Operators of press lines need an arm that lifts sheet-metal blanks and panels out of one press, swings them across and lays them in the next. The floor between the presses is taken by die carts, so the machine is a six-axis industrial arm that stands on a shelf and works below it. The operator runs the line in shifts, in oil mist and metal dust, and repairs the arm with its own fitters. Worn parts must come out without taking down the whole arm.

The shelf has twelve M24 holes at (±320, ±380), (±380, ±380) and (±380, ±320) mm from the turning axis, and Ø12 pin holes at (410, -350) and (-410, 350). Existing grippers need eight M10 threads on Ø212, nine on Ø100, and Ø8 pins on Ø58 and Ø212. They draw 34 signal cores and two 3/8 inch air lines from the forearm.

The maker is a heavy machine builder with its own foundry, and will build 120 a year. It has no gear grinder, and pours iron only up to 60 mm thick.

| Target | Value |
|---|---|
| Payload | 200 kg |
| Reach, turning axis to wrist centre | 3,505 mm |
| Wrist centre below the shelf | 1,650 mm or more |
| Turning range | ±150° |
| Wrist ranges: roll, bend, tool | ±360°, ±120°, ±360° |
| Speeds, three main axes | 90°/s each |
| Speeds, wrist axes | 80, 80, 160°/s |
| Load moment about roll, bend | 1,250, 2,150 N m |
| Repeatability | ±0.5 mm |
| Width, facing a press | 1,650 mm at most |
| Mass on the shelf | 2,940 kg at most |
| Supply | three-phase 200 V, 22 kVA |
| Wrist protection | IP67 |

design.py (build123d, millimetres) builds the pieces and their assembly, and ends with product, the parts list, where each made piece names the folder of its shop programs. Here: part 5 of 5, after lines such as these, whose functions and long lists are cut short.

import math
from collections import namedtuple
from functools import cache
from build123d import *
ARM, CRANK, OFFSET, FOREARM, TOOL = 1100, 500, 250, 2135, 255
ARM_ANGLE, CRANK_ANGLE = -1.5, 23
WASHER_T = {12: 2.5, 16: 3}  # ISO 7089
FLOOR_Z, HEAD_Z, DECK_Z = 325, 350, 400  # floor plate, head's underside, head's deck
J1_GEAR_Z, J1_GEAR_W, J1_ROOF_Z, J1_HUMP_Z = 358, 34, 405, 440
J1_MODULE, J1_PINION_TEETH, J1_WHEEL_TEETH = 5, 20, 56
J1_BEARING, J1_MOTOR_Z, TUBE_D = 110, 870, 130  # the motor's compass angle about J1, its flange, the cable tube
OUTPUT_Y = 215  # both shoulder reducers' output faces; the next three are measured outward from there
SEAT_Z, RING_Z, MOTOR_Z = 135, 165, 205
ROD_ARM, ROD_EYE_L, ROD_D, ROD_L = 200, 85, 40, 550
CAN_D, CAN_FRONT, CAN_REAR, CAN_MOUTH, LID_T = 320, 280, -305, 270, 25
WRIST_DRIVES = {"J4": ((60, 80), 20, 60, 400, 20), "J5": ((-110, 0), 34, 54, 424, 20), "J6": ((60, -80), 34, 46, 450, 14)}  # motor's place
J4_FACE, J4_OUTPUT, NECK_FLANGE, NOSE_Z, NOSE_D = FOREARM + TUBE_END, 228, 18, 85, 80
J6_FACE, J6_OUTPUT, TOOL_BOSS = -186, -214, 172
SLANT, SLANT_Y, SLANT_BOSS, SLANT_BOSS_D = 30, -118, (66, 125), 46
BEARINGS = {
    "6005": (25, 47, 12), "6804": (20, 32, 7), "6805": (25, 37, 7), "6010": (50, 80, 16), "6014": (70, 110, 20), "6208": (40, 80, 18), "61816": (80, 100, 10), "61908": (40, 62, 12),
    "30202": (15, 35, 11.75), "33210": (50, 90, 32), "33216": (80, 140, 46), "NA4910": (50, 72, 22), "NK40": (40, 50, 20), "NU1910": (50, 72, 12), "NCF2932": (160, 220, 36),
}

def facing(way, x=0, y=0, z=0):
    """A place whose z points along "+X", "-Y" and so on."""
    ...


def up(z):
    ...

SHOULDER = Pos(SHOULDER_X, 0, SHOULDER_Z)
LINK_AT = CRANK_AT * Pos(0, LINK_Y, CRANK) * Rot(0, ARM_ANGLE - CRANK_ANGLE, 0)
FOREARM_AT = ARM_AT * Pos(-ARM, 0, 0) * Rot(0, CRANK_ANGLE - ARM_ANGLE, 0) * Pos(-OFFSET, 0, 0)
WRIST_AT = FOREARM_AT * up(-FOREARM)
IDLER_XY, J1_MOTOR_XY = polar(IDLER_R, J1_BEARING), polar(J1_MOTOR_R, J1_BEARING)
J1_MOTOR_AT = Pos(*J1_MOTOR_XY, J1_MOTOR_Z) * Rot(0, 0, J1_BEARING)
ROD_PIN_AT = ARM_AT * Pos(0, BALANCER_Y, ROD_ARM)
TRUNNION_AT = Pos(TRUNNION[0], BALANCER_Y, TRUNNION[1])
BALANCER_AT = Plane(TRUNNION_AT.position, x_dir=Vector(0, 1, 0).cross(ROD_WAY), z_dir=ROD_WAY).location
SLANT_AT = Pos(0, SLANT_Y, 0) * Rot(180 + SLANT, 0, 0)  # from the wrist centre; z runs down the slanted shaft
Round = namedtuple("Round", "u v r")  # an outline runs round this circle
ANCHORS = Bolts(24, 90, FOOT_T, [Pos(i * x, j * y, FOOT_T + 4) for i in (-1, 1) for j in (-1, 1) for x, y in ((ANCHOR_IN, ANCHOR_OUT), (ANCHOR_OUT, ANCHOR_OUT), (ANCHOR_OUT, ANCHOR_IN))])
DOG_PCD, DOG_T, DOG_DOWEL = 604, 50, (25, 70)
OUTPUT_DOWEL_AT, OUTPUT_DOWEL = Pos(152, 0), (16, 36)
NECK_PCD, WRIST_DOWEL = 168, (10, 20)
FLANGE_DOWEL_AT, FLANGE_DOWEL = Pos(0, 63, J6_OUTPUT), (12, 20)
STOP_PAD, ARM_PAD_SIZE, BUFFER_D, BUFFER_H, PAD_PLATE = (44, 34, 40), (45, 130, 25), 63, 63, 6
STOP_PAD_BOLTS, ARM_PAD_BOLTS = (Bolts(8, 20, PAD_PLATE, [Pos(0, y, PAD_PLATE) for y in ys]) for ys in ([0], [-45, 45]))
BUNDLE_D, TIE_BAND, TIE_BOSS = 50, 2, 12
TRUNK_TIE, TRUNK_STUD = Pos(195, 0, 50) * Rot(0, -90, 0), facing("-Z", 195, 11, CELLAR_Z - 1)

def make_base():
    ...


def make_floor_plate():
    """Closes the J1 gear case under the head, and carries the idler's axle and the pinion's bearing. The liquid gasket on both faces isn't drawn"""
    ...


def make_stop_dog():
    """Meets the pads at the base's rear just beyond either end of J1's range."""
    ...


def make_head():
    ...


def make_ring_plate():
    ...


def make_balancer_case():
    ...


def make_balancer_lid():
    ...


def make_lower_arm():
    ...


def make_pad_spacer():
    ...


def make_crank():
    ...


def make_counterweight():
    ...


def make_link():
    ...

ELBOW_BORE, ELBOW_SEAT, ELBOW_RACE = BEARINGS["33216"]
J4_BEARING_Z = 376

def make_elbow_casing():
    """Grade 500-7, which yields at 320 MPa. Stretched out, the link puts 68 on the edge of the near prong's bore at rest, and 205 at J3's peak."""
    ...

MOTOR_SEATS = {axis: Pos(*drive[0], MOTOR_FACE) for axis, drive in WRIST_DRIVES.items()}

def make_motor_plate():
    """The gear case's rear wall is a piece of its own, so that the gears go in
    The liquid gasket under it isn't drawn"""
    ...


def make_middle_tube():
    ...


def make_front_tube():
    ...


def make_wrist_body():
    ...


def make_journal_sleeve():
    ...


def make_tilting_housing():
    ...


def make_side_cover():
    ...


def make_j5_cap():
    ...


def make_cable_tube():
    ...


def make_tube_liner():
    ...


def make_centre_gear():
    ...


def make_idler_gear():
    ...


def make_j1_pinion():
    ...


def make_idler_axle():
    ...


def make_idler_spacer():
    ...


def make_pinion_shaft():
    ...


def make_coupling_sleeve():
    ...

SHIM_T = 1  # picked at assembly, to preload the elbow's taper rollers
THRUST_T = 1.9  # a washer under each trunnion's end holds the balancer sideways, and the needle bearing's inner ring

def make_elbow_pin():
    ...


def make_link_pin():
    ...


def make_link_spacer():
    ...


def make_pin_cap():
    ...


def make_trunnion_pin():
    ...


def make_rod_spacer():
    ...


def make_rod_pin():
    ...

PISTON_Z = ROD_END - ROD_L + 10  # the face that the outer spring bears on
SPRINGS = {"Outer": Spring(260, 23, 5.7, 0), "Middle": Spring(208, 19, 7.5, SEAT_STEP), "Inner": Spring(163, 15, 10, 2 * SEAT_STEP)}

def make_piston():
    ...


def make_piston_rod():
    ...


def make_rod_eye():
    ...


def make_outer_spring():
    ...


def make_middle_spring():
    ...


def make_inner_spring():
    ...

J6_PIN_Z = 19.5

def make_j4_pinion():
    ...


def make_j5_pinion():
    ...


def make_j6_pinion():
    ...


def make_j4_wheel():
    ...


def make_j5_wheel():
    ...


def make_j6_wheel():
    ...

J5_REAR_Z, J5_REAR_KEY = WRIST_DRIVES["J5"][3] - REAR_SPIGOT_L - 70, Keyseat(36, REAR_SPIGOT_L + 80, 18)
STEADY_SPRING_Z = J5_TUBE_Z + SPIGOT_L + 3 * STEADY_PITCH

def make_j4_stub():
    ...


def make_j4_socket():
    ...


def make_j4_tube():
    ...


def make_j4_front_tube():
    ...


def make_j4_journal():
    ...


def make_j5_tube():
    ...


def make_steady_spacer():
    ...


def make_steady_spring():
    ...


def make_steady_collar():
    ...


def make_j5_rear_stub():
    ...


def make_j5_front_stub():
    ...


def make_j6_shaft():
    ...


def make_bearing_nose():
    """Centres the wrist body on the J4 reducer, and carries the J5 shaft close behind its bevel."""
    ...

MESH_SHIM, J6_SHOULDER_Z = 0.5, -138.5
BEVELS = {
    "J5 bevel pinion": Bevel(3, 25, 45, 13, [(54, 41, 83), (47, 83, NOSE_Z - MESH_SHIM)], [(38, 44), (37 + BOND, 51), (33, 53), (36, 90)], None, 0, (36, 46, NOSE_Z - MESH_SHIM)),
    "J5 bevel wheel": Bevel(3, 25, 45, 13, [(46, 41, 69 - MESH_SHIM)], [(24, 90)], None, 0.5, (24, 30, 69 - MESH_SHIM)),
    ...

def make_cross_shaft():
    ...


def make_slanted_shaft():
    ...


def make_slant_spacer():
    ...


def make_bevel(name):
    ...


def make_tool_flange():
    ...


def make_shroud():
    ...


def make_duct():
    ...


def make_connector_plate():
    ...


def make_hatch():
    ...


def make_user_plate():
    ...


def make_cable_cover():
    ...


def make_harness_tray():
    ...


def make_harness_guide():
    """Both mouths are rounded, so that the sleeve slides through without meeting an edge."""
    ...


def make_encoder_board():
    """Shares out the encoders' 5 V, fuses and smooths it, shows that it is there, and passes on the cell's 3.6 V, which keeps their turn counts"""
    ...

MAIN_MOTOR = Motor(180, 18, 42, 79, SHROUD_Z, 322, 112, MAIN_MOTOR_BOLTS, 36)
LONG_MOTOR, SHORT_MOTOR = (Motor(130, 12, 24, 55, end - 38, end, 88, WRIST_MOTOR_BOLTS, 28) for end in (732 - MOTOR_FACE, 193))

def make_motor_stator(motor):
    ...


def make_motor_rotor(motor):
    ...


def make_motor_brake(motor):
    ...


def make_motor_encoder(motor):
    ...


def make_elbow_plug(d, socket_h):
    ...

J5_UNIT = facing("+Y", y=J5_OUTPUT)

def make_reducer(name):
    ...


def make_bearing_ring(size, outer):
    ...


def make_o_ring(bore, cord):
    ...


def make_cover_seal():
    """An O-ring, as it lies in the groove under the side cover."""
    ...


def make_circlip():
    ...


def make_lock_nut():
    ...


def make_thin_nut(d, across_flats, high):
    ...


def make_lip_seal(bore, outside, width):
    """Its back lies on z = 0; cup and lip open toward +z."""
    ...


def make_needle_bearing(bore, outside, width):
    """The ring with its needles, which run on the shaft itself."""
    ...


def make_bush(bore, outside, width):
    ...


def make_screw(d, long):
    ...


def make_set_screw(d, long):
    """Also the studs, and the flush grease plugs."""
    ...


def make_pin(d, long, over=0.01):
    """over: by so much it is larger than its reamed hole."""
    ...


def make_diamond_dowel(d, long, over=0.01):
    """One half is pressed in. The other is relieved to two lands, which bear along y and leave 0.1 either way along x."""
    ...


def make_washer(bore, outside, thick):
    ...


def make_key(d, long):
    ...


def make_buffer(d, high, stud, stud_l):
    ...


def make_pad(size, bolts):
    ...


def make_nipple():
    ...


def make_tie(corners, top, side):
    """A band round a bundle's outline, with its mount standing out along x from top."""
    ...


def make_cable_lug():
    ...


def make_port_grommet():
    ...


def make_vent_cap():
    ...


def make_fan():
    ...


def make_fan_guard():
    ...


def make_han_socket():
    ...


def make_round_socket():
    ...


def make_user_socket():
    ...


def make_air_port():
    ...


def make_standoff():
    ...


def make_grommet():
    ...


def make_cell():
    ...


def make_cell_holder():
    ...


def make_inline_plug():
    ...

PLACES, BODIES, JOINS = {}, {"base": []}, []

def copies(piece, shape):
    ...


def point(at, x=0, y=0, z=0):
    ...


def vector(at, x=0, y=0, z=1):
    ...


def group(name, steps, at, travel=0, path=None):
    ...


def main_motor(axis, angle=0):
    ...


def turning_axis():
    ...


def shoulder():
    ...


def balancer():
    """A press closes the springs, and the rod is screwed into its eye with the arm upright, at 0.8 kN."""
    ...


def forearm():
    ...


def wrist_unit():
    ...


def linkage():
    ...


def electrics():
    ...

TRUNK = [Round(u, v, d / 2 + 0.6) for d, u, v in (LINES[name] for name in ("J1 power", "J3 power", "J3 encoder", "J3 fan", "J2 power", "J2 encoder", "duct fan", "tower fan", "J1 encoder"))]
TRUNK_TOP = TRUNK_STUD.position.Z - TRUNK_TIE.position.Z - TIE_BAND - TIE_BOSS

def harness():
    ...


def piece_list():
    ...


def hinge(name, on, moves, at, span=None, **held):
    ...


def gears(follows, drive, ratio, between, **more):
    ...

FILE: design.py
def drive(joint, motor_name, number, torque, ratio, speed, most, **more):
    """Rated and peak torque at the joint: the motor's through the gearing at 82%, and no more than the reducer bears."""
    rated = torque * ratio * 0.82
    return {"joint": joint, "by": [f"{motor_name} stator-{number}", f"{motor_name} rotor-{number}"], "rated": round(min(rated, most), -1), "peak": round(2.5 * min(rated, most), -1), "speed": speed, "brake": True, **more}


if __name__ == "__main__":
    order = [
        *turning_axis(), *shoulder(), *balancer(), *main_motor("J1", -J1_BEARING),
        *group("forearm", forearm() + wrist_unit(), FOREARM_AT * facing("-X"), 400), *linkage(), *electrics(),
    ]
    assembly = Compound(children=[
        *copies("Base", make_base()),  # Base
        *copies("Cable tube", make_cable_tube()),  # Cable tube
        *copies("Tube liner", make_tube_liner()),  # Tube liner
        *copies("Floor plate", make_floor_plate()),  # Floor plate
        *copies("Stop dog", make_stop_dog()),  # Stop dog
        *copies("Idler axle", make_idler_axle()),  # Idler axle
        *copies("Centre gear", make_centre_gear()),  # Centre gear
        *copies("Idler gear", make_idler_gear()),  # Idler gear
        *copies("Idler spacer", make_idler_spacer()),  # Idler spacer
        *copies("Pinion shaft", make_pinion_shaft()),  # Pinion shaft
        *copies("J1 pinion", make_j1_pinion()),  # J1 pinion
        *copies("Head", make_head()),  # Head
        *copies("Coupling sleeve", make_coupling_sleeve()),  # Coupling sleeve
        *copies("Lower arm", make_lower_arm()),  # Lower arm
        *copies("Pad spacer", make_pad_spacer()),  # Pad spacer
        *copies("Rod eye", make_rod_eye()),  # Rod eye
        *copies("Rod spacer", make_rod_spacer()),  # Rod spacer
        *copies("Rod pin", make_rod_pin()),  # Rod pin
        *copies("Crank", make_crank()),  # Crank
        *copies("Ring plate", make_ring_plate()),  # Ring plate
        *copies("Shroud", make_shroud()),  # Shroud
        *copies("Duct", make_duct()),  # Duct
        *copies("Balancer lid", make_balancer_lid()),  # Balancer lid
        *copies("Piston rod", make_piston_rod()),  # Piston rod
        *copies("Inner spring", make_inner_spring()),  # Inner spring
        *copies("Middle spring", make_middle_spring()),  # Middle spring
        *copies("Outer spring", make_outer_spring()),  # Outer spring
        *copies("Piston", make_piston()),  # Piston
        *copies("Balancer case", make_balancer_case()),  # Balancer case
        *copies("Trunnion pin", make_trunnion_pin()),  # Trunnion pin
        *copies("Elbow casing", make_elbow_casing()),  # Elbow casing
        *copies("Middle tube", make_middle_tube()),  # Middle tube
        *copies("Front tube", make_front_tube()),  # Front tube
        *copies("J4 tube", make_j4_tube()),  # J4 tube
        *copies("J4 front tube", make_j4_front_tube()),  # J4 front tube
        *copies("J4 journal", make_j4_journal()),  # J4 journal
        *copies("J4 stub", make_j4_stub()),  # J4 stub
        *copies("J4 socket", make_j4_socket()),  # J4 socket
        *copies("J4 wheel", make_j4_wheel()),  # J4 wheel
        *copies("J5 tube", make_j5_tube()),  # J5 tube
        *copies("J5 front stub", make_j5_front_stub()),  # J5 front stub
        *copies("Steady spacer", make_steady_spacer()),  # Steady spacer
        *copies("Steady spring", make_steady_spring()),  # Steady spring
        *copies("Steady collar", make_steady_collar()),  # Steady collar
        *copies("J5 rear stub", make_j5_rear_stub()),  # J5 rear stub
        *copies("J5 wheel", make_j5_wheel()),  # J5 wheel
        *copies("Bearing nose", make_bearing_nose()),  # Bearing nose
        *copies("J6 shaft", make_j6_shaft()),  # J6 shaft
        *copies("J6 wheel", make_j6_wheel()),  # J6 wheel
        *copies("Motor plate", make_motor_plate()),  # Motor plate
        *copies("J4 pinion", make_j4_pinion()),  # J4 pinion
        *copies("J5 pinion", make_j5_pinion()),  # J5 pinion
        *copies("J6 pinion", make_j6_pinion()),  # J6 pinion
        *copies("Side cover", make_side_cover()),  # Side cover
        *copies("Slant spacer", make_slant_spacer()),  # Slant spacer
        *copies("Slanted shaft", make_slanted_shaft()),  # Slanted shaft
        *copies("Wrist body", make_wrist_body()),  # Wrist body
        *copies("Journal sleeve", make_journal_sleeve()),  # Journal sleeve
        *copies("Tilting housing", make_tilting_housing()),  # Tilting housing
        *copies("Cross shaft", make_cross_shaft()),  # Cross shaft
        *copies("J5 cap", make_j5_cap()),  # J5 cap
        *copies("Tool flange", make_tool_flange()),  # Tool flange
        *copies("Elbow pin", make_elbow_pin()),  # Elbow pin
        *copies("Link", make_link()),  # Link
        *copies("Link spacer", make_link_spacer()),  # Link spacer
        *copies("Link pin", make_link_pin()),  # Link pin
        *copies("Pin cap", make_pin_cap()),  # Pin cap
        *copies("Counterweight", make_counterweight()),  # Counterweight
        *copies("Connector plate", make_connector_plate()),  # Connector plate
        *copies("Encoder board", make_encoder_board()),  # Encoder board
        *copies("Hatch", make_hatch()),  # Hatch
        *copies("User plate", make_user_plate()),  # User plate
        *copies("Cable cover", make_cable_cover()),  # Cable cover
        *copies("Harness tray", make_harness_tray()),  # Harness tray
        *copies("Harness guide", make_harness_guide()),  # Harness guide
        *copies("Air port", make_air_port()),  # Air port
        *copies("Arm pad", make_pad(ARM_PAD_SIZE, ARM_PAD_BOLTS)),  # Arm pad
        *copies("Arm tie", make_tie([Round(0, 0, BUNDLE_D / 2)], BUNDLE_D / 2, 0)),  # Arm tie
        *copies("Backup cell", make_cell()),  # Backup cell
        *copies("Bearing 6005 inner ring", make_bearing_ring("6005", False)),  # Bearing 6005 inner ring
        *copies("Bearing 6005 outer ring", make_bearing_ring("6005", True)),  # Bearing 6005 outer ring
        *copies("Bearing 6010 inner ring", make_bearing_ring("6010", False)),  # Bearing 6010 inner ring
        *copies("Bearing 6010 outer ring", make_bearing_ring("6010", True)),  # Bearing 6010 outer ring
        *copies("Bearing 6014 inner ring", make_bearing_ring("6014", False)),  # Bearing 6014 inner ring
        *copies("Bearing 6014 outer ring", make_bearing_ring("6014", True)),  # Bearing 6014 outer ring
        *copies("Bearing 6208 inner ring", make_bearing_ring("6208", False)),  # Bearing 6208 inner ring
        *copies("Bearing 6208 outer ring", make_bearing_ring("6208", True)),  # Bearing 6208 outer ring
        *copies("Bearing 6804 inner ring", make_bearing_ring("6804", False)),  # Bearing 6804 inner ring
        *copies("Bearing 6804 outer ring", make_bearing_ring("6804", True)),  # Bearing 6804 outer ring
        *copies("Bearing 6805 inner ring", make_bearing_ring("6805", False)),  # Bearing 6805 inner ring
        *copies("Bearing 6805 outer ring", make_bearing_ring("6805", True)),  # Bearing 6805 outer ring
        *copies("Bearing NCF2932 inner ring", make_bearing_ring("NCF2932", False)),  # Bearing NCF2932 inner ring
        *copies("Bearing NCF2932 outer ring", make_bearing_ring("NCF2932", True)),  # Bearing NCF2932 outer ring
        *copies("Bearing 30202 inner ring", make_bearing_ring("30202", False)),  # Bearing 30202 inner ring
        *copies("Bearing 30202 outer ring", make_bearing_ring("30202", True)),  # Bearing 30202 outer ring
        *copies("Bearing 33216 inner ring", make_bearing_ring("33216", False)),  # Bearing 33216 inner ring
        *copies("Bearing 33216 outer ring", make_bearing_ring("33216", True)),  # Bearing 33216 outer ring
        *copies("Bearing 33210 inner ring", make_bearing_ring("33210", False)),  # Bearing 33210 inner ring
        *copies("Bearing 33210 outer ring", make_bearing_ring("33210", True)),  # Bearing 33210 outer ring
        *copies("Bearing NU1910 inner ring", make_bearing_ring("NU1910", False)),  # Bearing NU1910 inner ring
        *copies("Bearing NU1910 outer ring", make_bearing_ring("NU1910", True)),  # Bearing NU1910 outer ring
        *copies("Bearing 61816 inner ring", make_bearing_ring("61816", False)),  # Bearing 61816 inner ring
        *copies("Bearing 61816 outer ring", make_bearing_ring("61816", True)),  # Bearing 61816 outer ring
        *copies("Bearing 61908 inner ring", make_bearing_ring("61908", False)),  # Bearing 61908 inner ring
        *copies("Bearing 61908 outer ring", make_bearing_ring("61908", True)),  # Bearing 61908 outer ring
        *copies("Bearing NA4910 inner ring", make_bearing_ring("NA4910", False)),  # Bearing NA4910 inner ring
        *copies("Bearing NA4910 outer ring", make_bearing_ring("NA4910", True)),  # Bearing NA4910 outer ring
        *copies("Cable connector", make_han_socket()),  # Cable connector
        *copies("Cell holder", make_cell_holder()),  # Cell holder
        *copies("Circlip 36", make_circlip()),  # Circlip 36
        *copies("Cover seal", make_cover_seal()),  # Cover seal
        *copies("Crank buffer", make_buffer(BUFFER_D, BUFFER_H, 12, 20)),  # Crank buffer
        *copies("Cross bevel", make_bevel("Cross bevel")),  # Cross bevel
        *copies("Diamond dowel 6x16", make_diamond_dowel(6, 16)),  # Diamond dowel 6x16
        *copies("Diamond dowel 8x20", make_diamond_dowel(8, 20)),  # Diamond dowel 8x20
        *copies("Diamond dowel 10x20", make_diamond_dowel(*WRIST_DOWEL)),  # Diamond dowel 10x20
        *copies("Diamond dowel 12x20", make_diamond_dowel(*FLANGE_DOWEL)),  # Diamond dowel 12x20
        *copies("Diamond dowel 16x36", make_diamond_dowel(*OUTPUT_DOWEL)),  # Diamond dowel 16x36
        *copies("Diamond dowel 16x40", make_diamond_dowel(16, 40)),  # Diamond dowel 16x40
        *copies("Dowel 4x20", make_pin(4, 20)),  # Dowel 4x20
        *copies("Dowel 4x22", make_pin(4, 22)),  # Dowel 4x22
        *copies("Dowel 5x8", make_pin(5, 8)),  # Dowel 5x8
        *copies("Dowel 5x28", make_pin(5, 28)),  # Dowel 5x28
        *copies("Dowel 5x32", make_pin(5, 32)),  # Dowel 5x32
        *copies("Dowel 6x16", make_pin(6, 16)),  # Dowel 6x16
        *copies("Dowel 8x20", make_pin(8, 20)),  # Dowel 8x20
        *copies("Dowel 16x40", make_pin(16, 40)),  # Dowel 16x40
        *copies("Dowel 25x70", make_pin(*DOG_DOWEL)),  # Dowel 25x70
        *copies("Earth lug", make_cable_lug()),  # Earth lug
        *copies("Encoder plug", make_elbow_plug(12, 6)),  # Encoder plug
        *copies("Fan", make_fan()),  # Fan
        *copies("Fan guard", make_fan_guard()),  # Fan guard
        *copies("Grease nipple", make_nipple()),  # Grease nipple
        *copies("Grease plug M8", make_set_screw(8, 6)),  # Grease plug M8
        *copies("Grease plug M10", make_set_screw(10, 8)),  # Grease plug M10
        *copies("Grommet", make_grommet()),  # Grommet
        *copies("Inline plug", make_inline_plug()),  # Inline plug
        *copies("J1 reducer case", make_reducer("J1 reducer case")),  # J1 reducer case
        *copies("J1 reducer input", make_reducer("J1 reducer input")),  # J1 reducer input
        *copies("J1 reducer output", make_reducer("J1 reducer output")),  # J1 reducer output
        *copies("J4 reducer case", make_reducer("J4 reducer case")),  # J4 reducer case
        *copies("J4 reducer input", make_reducer("J4 reducer input")),  # J4 reducer input
        *copies("J4 reducer output", make_reducer("J4 reducer output")),  # J4 reducer output
        *copies("J5 bevel pinion", make_bevel("J5 bevel pinion")),  # J5 bevel pinion
        *copies("J5 bevel wheel", make_bevel("J5 bevel wheel")),  # J5 bevel wheel
        *copies("J5 reducer case", make_reducer("J5 reducer case")),  # J5 reducer case
        *copies("J5 reducer input", make_reducer("J5 reducer input")),  # J5 reducer input
        *copies("J5 reducer output", make_reducer("J5 reducer output")),  # J5 reducer output
        *copies("J6 bevel pinion", make_bevel("J6 bevel pinion")),  # J6 bevel pinion
        *copies("J6 input bevel", make_bevel("J6 input bevel")),  # J6 input bevel
        *copies("J6 reducer case", make_reducer("J6 reducer case")),  # J6 reducer case
        *copies("J6 reducer input", make_reducer("J6 reducer input")),  # J6 reducer input
        *copies("J6 reducer output", make_reducer("J6 reducer output")),  # J6 reducer output
        *copies("Key 5x5x14", make_key(15, 14)),  # Key 5x5x14
        *copies("Key 8x7x28", make_key(24, 28)),  # Key 8x7x28
        *copies("Key 10x6x18", make_key(36, 18)),  # Key 10x6x18
        *copies("Key 10x6x25", make_key(36, 25)),  # Key 10x6x25
        *copies("Key 12x8x20", make_key(40, 20)),  # Key 12x8x20
        *copies("Key 12x8x32", make_key(40, 32)),  # Key 12x8x32
        *copies("Lock nut M5", make_lock_nut()),  # Lock nut M5
        *copies("Long motor brake", make_motor_brake(LONG_MOTOR)),  # Long motor brake
        *copies("Long motor encoder", make_motor_encoder(LONG_MOTOR)),  # Long motor encoder
        *copies("Long motor rotor", make_motor_rotor(LONG_MOTOR)),  # Long motor rotor
        *copies("Long motor stator", make_motor_stator(LONG_MOTOR)),  # Long motor stator
        *copies("Lower slant bevel", make_bevel("Lower slant bevel")),  # Lower slant bevel
        *copies("Main motor brake", make_motor_brake(MAIN_MOTOR)),  # Main motor brake
        *copies("Main motor encoder", make_motor_encoder(MAIN_MOTOR)),  # Main motor encoder
        *copies("Main motor rotor", make_motor_rotor(MAIN_MOTOR)),  # Main motor rotor
        *copies("Main motor stator", make_motor_stator(MAIN_MOTOR)),  # Main motor stator
        *copies("Main power plug", make_elbow_plug(MAIN_MOTOR.socket, 12)),  # Main power plug
        *copies("Needle bearing", make_needle_bearing(*BEARINGS["NK40"])),  # Needle bearing
        *copies("Nut M16", make_thin_nut(16, 24, 8)),  # Nut M16
        *copies("Nut M25", make_thin_nut(25, 30, 6)),  # Nut M25
        *copies("O-ring 100x3", make_o_ring(100, 3)),  # O-ring 100x3
        *copies("O-ring 117x3", make_o_ring(117, 3)),  # O-ring 117x3
        *copies("O-ring 125x3", make_o_ring(125, 3)),  # O-ring 125x3
        *copies("O-ring 160x3", make_o_ring(160, 3)),  # O-ring 160x3
        *copies("O-ring 167x3", make_o_ring(167, 3)),  # O-ring 167x3
        *copies("O-ring 250x3", make_o_ring(250, 3)),  # O-ring 250x3
        *copies("O-ring 340x3", make_o_ring(340, 3)),  # O-ring 340x3
        *copies("O-ring 440x3", make_o_ring(440, 3)),  # O-ring 440x3
        *copies("Port grommet", make_port_grommet()),  # Port grommet
        *copies("Rod bush", make_bush(ROD_D, 48, 40)),  # Rod bush
        *copies("Rod stud", make_set_screw(20, 65)),  # Rod stud
        *copies("Round connector", make_round_socket()),  # Round connector
        *copies("Screw M3x6", make_screw(3, 6)),  # Screw M3x6
        *copies("Screw M4x8", make_screw(4, 8)),  # Screw M4x8
        *copies("Screw M4x10", make_screw(4, 10)),  # Screw M4x10
        *copies("Screw M5x65", make_screw(5, 65)),  # Screw M5x65
        *copies("Screw M5x70", make_screw(5, 70)),  # Screw M5x70
        *copies("Screw M6x12", make_screw(6, 12)),  # Screw M6x12
        *copies("Screw M6x16", make_screw(6, 16)),  # Screw M6x16
        *copies("Screw M6x20", make_screw(6, 20)),  # Screw M6x20
        *copies("Screw M8x16", make_screw(8, 16)),  # Screw M8x16
        *copies("Screw M8x20", make_screw(8, 20)),  # Screw M8x20
        *copies("Screw M8x25", make_screw(8, 25)),  # Screw M8x25
        *copies("Screw M8x30", make_screw(8, 30)),  # Screw M8x30
        *copies("Screw M8x45", make_screw(8, 45)),  # Screw M8x45
        *copies("Screw M8x55", make_screw(8, 55)),  # Screw M8x55
        *copies("Screw M8x80", make_screw(8, 80)),  # Screw M8x80
        *copies("Screw M10x25", make_screw(10, 25)),  # Screw M10x25
        *copies("Screw M10x35", make_screw(10, 35)),  # Screw M10x35
        *copies("Screw M10x40", make_screw(10, 40)),  # Screw M10x40
        *copies("Screw M10x45", make_screw(10, 45)),  # Screw M10x45
        *copies("Screw M10x50", make_screw(10, 50)),  # Screw M10x50
        *copies("Screw M12x35", make_screw(12, 35)),  # Screw M12x35
        *copies("Screw M12x40", make_screw(12, 40)),  # Screw M12x40
        *copies("Screw M12x55", make_screw(12, 55)),  # Screw M12x55
        *copies("Screw M12x75", make_screw(12, 75)),  # Screw M12x75
        *copies("Screw M12x100", make_screw(12, 100)),  # Screw M12x100
        *copies("Screw M16x45", make_screw(16, 45)),  # Screw M16x45
        *copies("Screw M16x55", make_screw(16, 55)),  # Screw M16x55
        *copies("Screw M16x70", make_screw(16, 70)),  # Screw M16x70
        *copies("Screw M16x110", make_screw(16, 110)),  # Screw M16x110
        *copies("Screw M16x160", make_screw(16, 160)),  # Screw M16x160
        *copies("Screw M20x50", make_screw(20, 50)),  # Screw M20x50
        *copies("Screw M20x65", make_screw(20, 65)),  # Screw M20x65
        *copies("Screw M24x90", make_screw(24, 90)),  # Screw M24x90
        *copies("Seal 20x26x4", make_lip_seal(20, 26, 4)),  # Seal 20x26x4
        *copies("Seal 40x47x4", make_lip_seal(40, 47, 4)),  # Seal 40x47x4
        *copies("Seal 45x55x7", make_lip_seal(45, 55, 7)),  # Seal 45x55x7
        *copies("Seal 55x72x8", make_lip_seal(55, 72, 8)),  # Seal 55x72x8
        *copies("Seal 55x63x5", make_lip_seal(55, 63, 5)),  # Seal 55x63x5
        *copies("Seal 78x100x10", make_lip_seal(78, 100, 10)),  # Seal 78x100x10
        *copies("Seal 130x160x12", make_lip_seal(130, 160, 12)),  # Seal 130x160x12
        *copies("Set screw M6x6", make_set_screw(6, 6)),  # Set screw M6x6
        *copies("Set screw M10x20", make_set_screw(10, 20)),  # Set screw M10x20
        *copies("Shim", make_washer(ELBOW_BORE, 98, SHIM_T)),  # Shim
        *copies("Shim 15x21x0.5", make_washer(15.1, 21, MESH_SHIM)),  # Shim 15x21x0.5
        *copies("Shim 24x30x0.5", make_washer(24.1, 30, MESH_SHIM)),  # Shim 24x30x0.5
        *copies("Shim 25x28x0.5", make_washer(25.1, 28, MESH_SHIM)),  # Shim 25x28x0.5
        *copies("Shim 36x46x0.5", make_washer(36.1, 46, MESH_SHIM)),  # Shim 36x46x0.5
        *copies("Shim 50x58x2", make_washer(50.1, 58, 2)),  # Shim 50x58x2
        *copies("Short motor brake", make_motor_brake(SHORT_MOTOR)),  # Short motor brake
        *copies("Short motor encoder", make_motor_encoder(SHORT_MOTOR)),  # Short motor encoder
        *copies("Short motor rotor", make_motor_rotor(SHORT_MOTOR)),  # Short motor rotor
        *copies("Short motor stator", make_motor_stator(SHORT_MOTOR)),  # Short motor stator
        *copies("Shoulder reducer case", make_reducer("Shoulder reducer case")),  # Shoulder reducer case
        *copies("Shoulder reducer input", make_reducer("Shoulder reducer input")),  # Shoulder reducer input
        *copies("Shoulder reducer output", make_reducer("Shoulder reducer output")),  # Shoulder reducer output
        *copies("Side bevel", make_bevel("Side bevel")),  # Side bevel
        *copies("Spring pin 4x10", make_pin(4, 10, 0.04)),  # Spring pin 4x10
        *copies("Standoff", make_standoff()),  # Standoff
        *copies("Stop pad", make_pad(STOP_PAD, STOP_PAD_BOLTS)),  # Stop pad
        *copies("Stud M10x25", make_set_screw(10, 25)),  # Stud M10x25
        *copies("Stud M10x40", make_set_screw(10, 40)),  # Stud M10x40
        *copies("Stud M10x70", make_set_screw(10, 70)),  # Stud M10x70
        *copies("Stud M10x100", make_set_screw(10, 100)),  # Stud M10x100
        *copies("Thrust washer", make_washer(20, 61.5, THRUST_T)),  # Thrust washer
        *copies("Trunk tie", make_tie(TRUNK, TRUNK_TOP, TRUNK_STUD.position.Y)),  # Trunk tie
        *copies("Upper slant bevel", make_bevel("Upper slant bevel")),  # Upper slant bevel
        *copies("User socket", make_user_socket()),  # User socket
        *copies("Vent cap", make_vent_cap()),  # Vent cap
        *copies("Washer M12", make_washer(13, 24, WASHER_T[12])),  # Washer M12
        *copies("Washer M16", make_washer(17, 30, WASHER_T[16])),  # Washer M16
        *copies("Washer M24", make_washer(25, 44, 4)),  # Washer M24
        *copies("Wrist power plug", make_elbow_plug(SHORT_MOTOR.socket, 12)),  # Wrist power plug
    ])
    ACROSS = facing("+Y")
    J5_WHEEL_Z, J6_WHEEL_Z, SIDE_PIN_Y = J5_REAR_Z + J5_REAR_KEY.z, WRIST_DRIVES["J6"][3] + J6_PIN_Z, SLANT_Y + BEVELS["Side bevel"].pin[1]
    J2_RANGE, J3_RANGE = [-25 - ARM_ANGLE, 119 - ARM_ANGLE], [-70 - CRANK_ANGLE, 53 - CRANK_ANGLE]
    STAGE = {axis: wheel / pinion for axis, (_, pinion, wheel, _, _) in WRIST_DRIVES.items()} | {"J1": J1_WHEEL_TEETH / J1_PINION_TEETH}
    product = {
        "name": "Shelf-mounted six-axis press-tending robot, 200 kg",
        "yearly": 120,
        "pieces": piece_list(),
        "bodies": BODIES,
        "joins": JOINS,  # glue is retaining compound
        "joints": [
            hinge("J1", "base", "head", up(FLOOR_Z), [-150, 150]),
            # The controller, and a pad beyond each end, also keep 21 to 165 degrees between lower arm and crank, so each has its whole range only with the other near one end
            hinge("J2", "head", "arm", SHOULDER * ACROSS, J2_RANGE, J3=J3_RANGE[1] - 3),
            hinge("J3", "head", "crank", SHOULDER * ACROSS, J3_RANGE, J2=J2_RANGE[0] + 3),
            hinge("elbow", "arm", "forearm", FOREARM_AT * Pos(OFFSET, 0, 0) * ACROSS),
            hinge("link pin", "crank", "link", LINK_AT * ACROSS),
            hinge("J4", "forearm", "wrist", WRIST_AT * up(J4_FACE), [-360, 360]),
            hinge("J5", "wrist", "tilt", WRIST_AT * ACROSS, [-120, 120]),
            hinge("J6", "tilt", "flange", WRIST_AT * up(J6_OUTPUT), [-360, 360]),
            hinge("trunnion", "head", "balancer", TRUNNION_AT * ACROSS),
            {"name": "rod", "type": "slide", "on": "balancer", "moves": "rod", "at": point(BALANCER_AT, z=CAN_FRONT), "axis": vector(BALANCER_AT), "range": [-200, 80]},
            hinge("J1 input", "head", "J1 input", up(J1_GEAR_Z)), hinge("J1 idler", "head", "J1 idler", Pos(*IDLER_XY, J1_GEAR_Z)), hinge("J1 rotor", "head", "J1 rotor", J1_MOTOR_AT),
            hinge("J2 rotor", "head", "J2 rotor", SHOULDER * ACROSS * up(-OUTPUT_Y - MOTOR_Z)), hinge("J3 rotor", "head", "J3 rotor", SHOULDER * ACROSS * up(OUTPUT_Y + MOTOR_Z)),
            *(hinge(f"{axis} rotor", "forearm", f"{axis} rotor", FOREARM_AT * seat) for axis, seat in MOTOR_SEATS.items()),
            *(hinge(name, "forearm", name, FOREARM_AT * up(z)) for name, z in (("J4 shaft", J4_BEARING_Z), ("J5 wheel", J5_WHEEL_Z), ("J6 wheel", J6_WHEEL_Z))),
            hinge("J5 shaft", "wrist", "J5 shaft", WRIST_AT * up(NOSE_Z + 6)), hinge("J6 shaft", "wrist", "J6 shaft", WRIST_AT * up(47)), hinge("side bevel", "tilt", "side bevel", WRIST_AT * ACROSS * up(SIDE_PIN_Y)),
            hinge("J5 input", "wrist", "J5 input", WRIST_AT * J5_UNIT), hinge("cross shaft", "wrist", "cross shaft", WRIST_AT * ACROSS * up(-47)),
            hinge("slanted shaft", "tilt", "slanted shaft", WRIST_AT * SLANT_AT * up(SLANT_BOSS[0])), hinge("J6 input", "tilt", "J6 input", WRIST_AT * up(J6_FACE)),
        ],
        "loops": [
            {"between": ["link", "forearm"], "at": point(LINK_AT, -ARM), "axis": [0, 1, 0]},
            {"between": ["rod", "arm"], "at": point(ROD_PIN_AT), "axis": [0, 1, 0]},
            {"between": ["J5 wheel", "J5 shaft"], "at": point(FOREARM_AT, 0, 18, J5_WHEEL_Z), "axis": [0, 1, 0]},
            {"between": ["side bevel", "cross shaft"], "at": point(WRIST_AT, 9, SIDE_PIN_Y), "axis": vector(WRIST_AT, 1, 0, 0)},
            {"between": ["J6 wheel", "J6 shaft"], "at": point(FOREARM_AT, 13, 0, J6_WHEEL_Z), "axis": vector(FOREARM_AT, 1, 0, 0)},
        ],

        "couples": [
            gears("J1 input", "J1", -57, ["J1 reducer input-1", "J1 reducer case-1"], unit=True),
            gears("J1 idler", "J1 input", -1, ["Idler gear-1", "Centre gear-1"]), gears("J1 rotor", "J1 idler", -STAGE["J1"], ["J1 pinion-1", "Idler gear-1"]),
            gears("J2 rotor", "J2", 193, ["Shoulder reducer input-1", "Shoulder reducer output-1"], unit=True), gears("J3 rotor", "J3", 193, ["Shoulder reducer input-2", "Shoulder reducer output-2"], unit=True),
            gears("J4 shaft", "J4", 61, ["J4 reducer input-1", "J4 reducer output-1"], unit=True),
            gears("J5 input", "J5", -121, ["J5 reducer input-1", "J5 reducer case-1"], unit=True), gears("J5 shaft", "J5 input", -1, ["J5 bevel pinion-1", "J5 bevel wheel-1"]),
            gears("J6 input", "J6", 81, ["J6 reducer input-1", "J6 reducer output-1"], unit=True), gears("slanted shaft", "J6 input", 1, ["Lower slant bevel-1", "J6 input bevel-1"]),
            gears("side bevel", "slanted shaft", -1, ["Side bevel-1", "Upper slant bevel-1"]), gears("J6 shaft", "cross shaft", 1, ["J6 bevel pinion-1", "Cross bevel-1"]),
            *(gears(f"{axis} rotor", wheel, -STAGE[axis], [f"{axis} pinion-1", f"{axis} wheel-1"]) for axis, wheel in zip(WRIST_DRIVES, ("J4 shaft", "J5 wheel", "J6 wheel"))),
        ],
        "springs": [{"copy": f"{name} spring-1", "from": ["rod", point(BALANCER_AT, z=PISTON_Z + spring.seat)], "to": ["balancer", point(BALANCER_AT, z=CAN_FRONT - spring.seat)]} for name, spring in SPRINGS.items()]
        + [{"copy": "Steady spring-1", "from": ["J5 shaft", point(FOREARM_AT, z=STEADY_SPRING_Z)], "to": ["J5 shaft", point(FOREARM_AT, z=J5_REAR_Z)]}],
        # With 200 kg, anywhere between the pads, weight asks 8.8 kN m of J2 (6.2 with the balancer) and 6.3 of J3. At peak, J1, J2 and J3 reach full speed in 0.7, 0.14 and 0.3 s.
        # J6's motor turns with J4 as well as with J5
        "drives": [
            drive("J1", "Main motor", 3, 57, 57 * STAGE["J1"], 90, 8800), drive("J2", "Main motor", 1, 57, 193, 90, 9000), drive("J3", "Main motor", 2, 57, 193, 90, 9000),
            drive("J4", "Short motor", 1, 11.5, 61 * STAGE["J4"], 80, 1600), drive("J5", "Long motor", 1, 18.6, 121 * STAGE["J5"], 80, 2200, **{"with": "J4"}),
            drive("J6", "Short motor", 2, 11.5, 81 * STAGE["J6"], 160, 780, **{"with": "J5"}),
        ],
        "tools": [{"on": "Tool flange-1", "at": point(WRIST_AT, z=-TOOL), "payload_kg": 200}],
        # Supply rails, all from the controller's cabinet (three-phase 200 V, 22 kVA), which is not part of the robot:
        #   Motor power, 200 V: one amplifier an axis. J1 to J3, 54 A rated and 135 A peak: 22 mm leads (4 x 16 mm2, with a brake pair). J4 to J6, 24 A rated and 60 A peak at most: 14 mm leads (4 x 6 mm2, with a brake pair).
        #     The cores have ETFE insulation for 150 C, and warm by 60 K in the bundle at rated current. A peak lasts 0.7 s at most.
        #     Second connector: J1 and J2 in three modules of 2 x 70 A, J4 in one of 3 x 40 A, brakes and earths in two. Third: J3 in two, J5 and J6 in one each, brakes and earths in two.
        #     The fourth core earths each motor and its casting; a lead of its own earths the base.
        #     The cabinet has the main breaker; each amplifier trips on overload and on its motor's thermal sensor, and none restarts by itself.
        #   Brakes, 24 V DC, 1.4 A each on J1 to J3 and 0.5 A each on J4 to J6: one output of the brake unit each, in the power cables. They hold when it is off.
        #   Encoders, 5 V DC, 0.15 A each: first cable connector, encoder board with its 1.5 A fuse, six 8 mm cables (supply pair, serial pair, backup core) to the amplifiers' encoder inputs.
        #   Encoder backup, 3.6 V, 0.02 mA each: a lithium cell behind the hatch, wired to the encoder board, keeps the turn counts while the cabinet is off or unplugged.
        #   Fans, 200 V AC, 0.2 A each, on a 4 A breaker in the cabinet: square connector, seven 6 mm leads with earth. User's 34 cores and earth, and two air lines: from the plate to the elbow casing.
        #   Stop circuit: the stop buttons of cabinet and pendant and the press interlocks open two contactors in the motor supply and drop the brakes' 24 V.
        "cables": harness(),
        "tolerances": {"together": [["Floor plate", "Stop dog"], ["J5 tube", "J5 rear stub"]]},  # each two are then marked, and stay a pair
        "order": order,
        "show": [
            {"move": {"J1": -45, "J2": 5, "J3": 12, "J4": 0, "J5": -36, "J6": 45}, "seconds": 1.2},
            {"move": {"J1": -40, "J2": 50, "J3": -15, "J4": 20, "J5": -9, "J6": 40}, "seconds": 1},
            {"move": {"J1": 40, "J2": 60, "J3": -15, "J4": -20, "J5": -9, "J6": -40}, "seconds": 1.4},
            {"move": {"J1": 110, "J2": 5, "J3": 12, "J4": 0, "J5": -36, "J6": -110}, "seconds": 1.3},
            {"move": {"J1": 0, "J2": 0, "J3": 0, "J4": 0, "J5": 0, "J6": 0}, "seconds": 1.6},
        ],
        "stands": False,
        "mounted": ["Base-1", *(f"Screw M24x90-{k + 1}" for k in range(len(ANCHORS.places)))],
        "part_of": "press line, on its shelf",
        "spec": {"grams": 2940000, "volts": 200, "watts": 22000},  # the supply's 22 kVA
    }
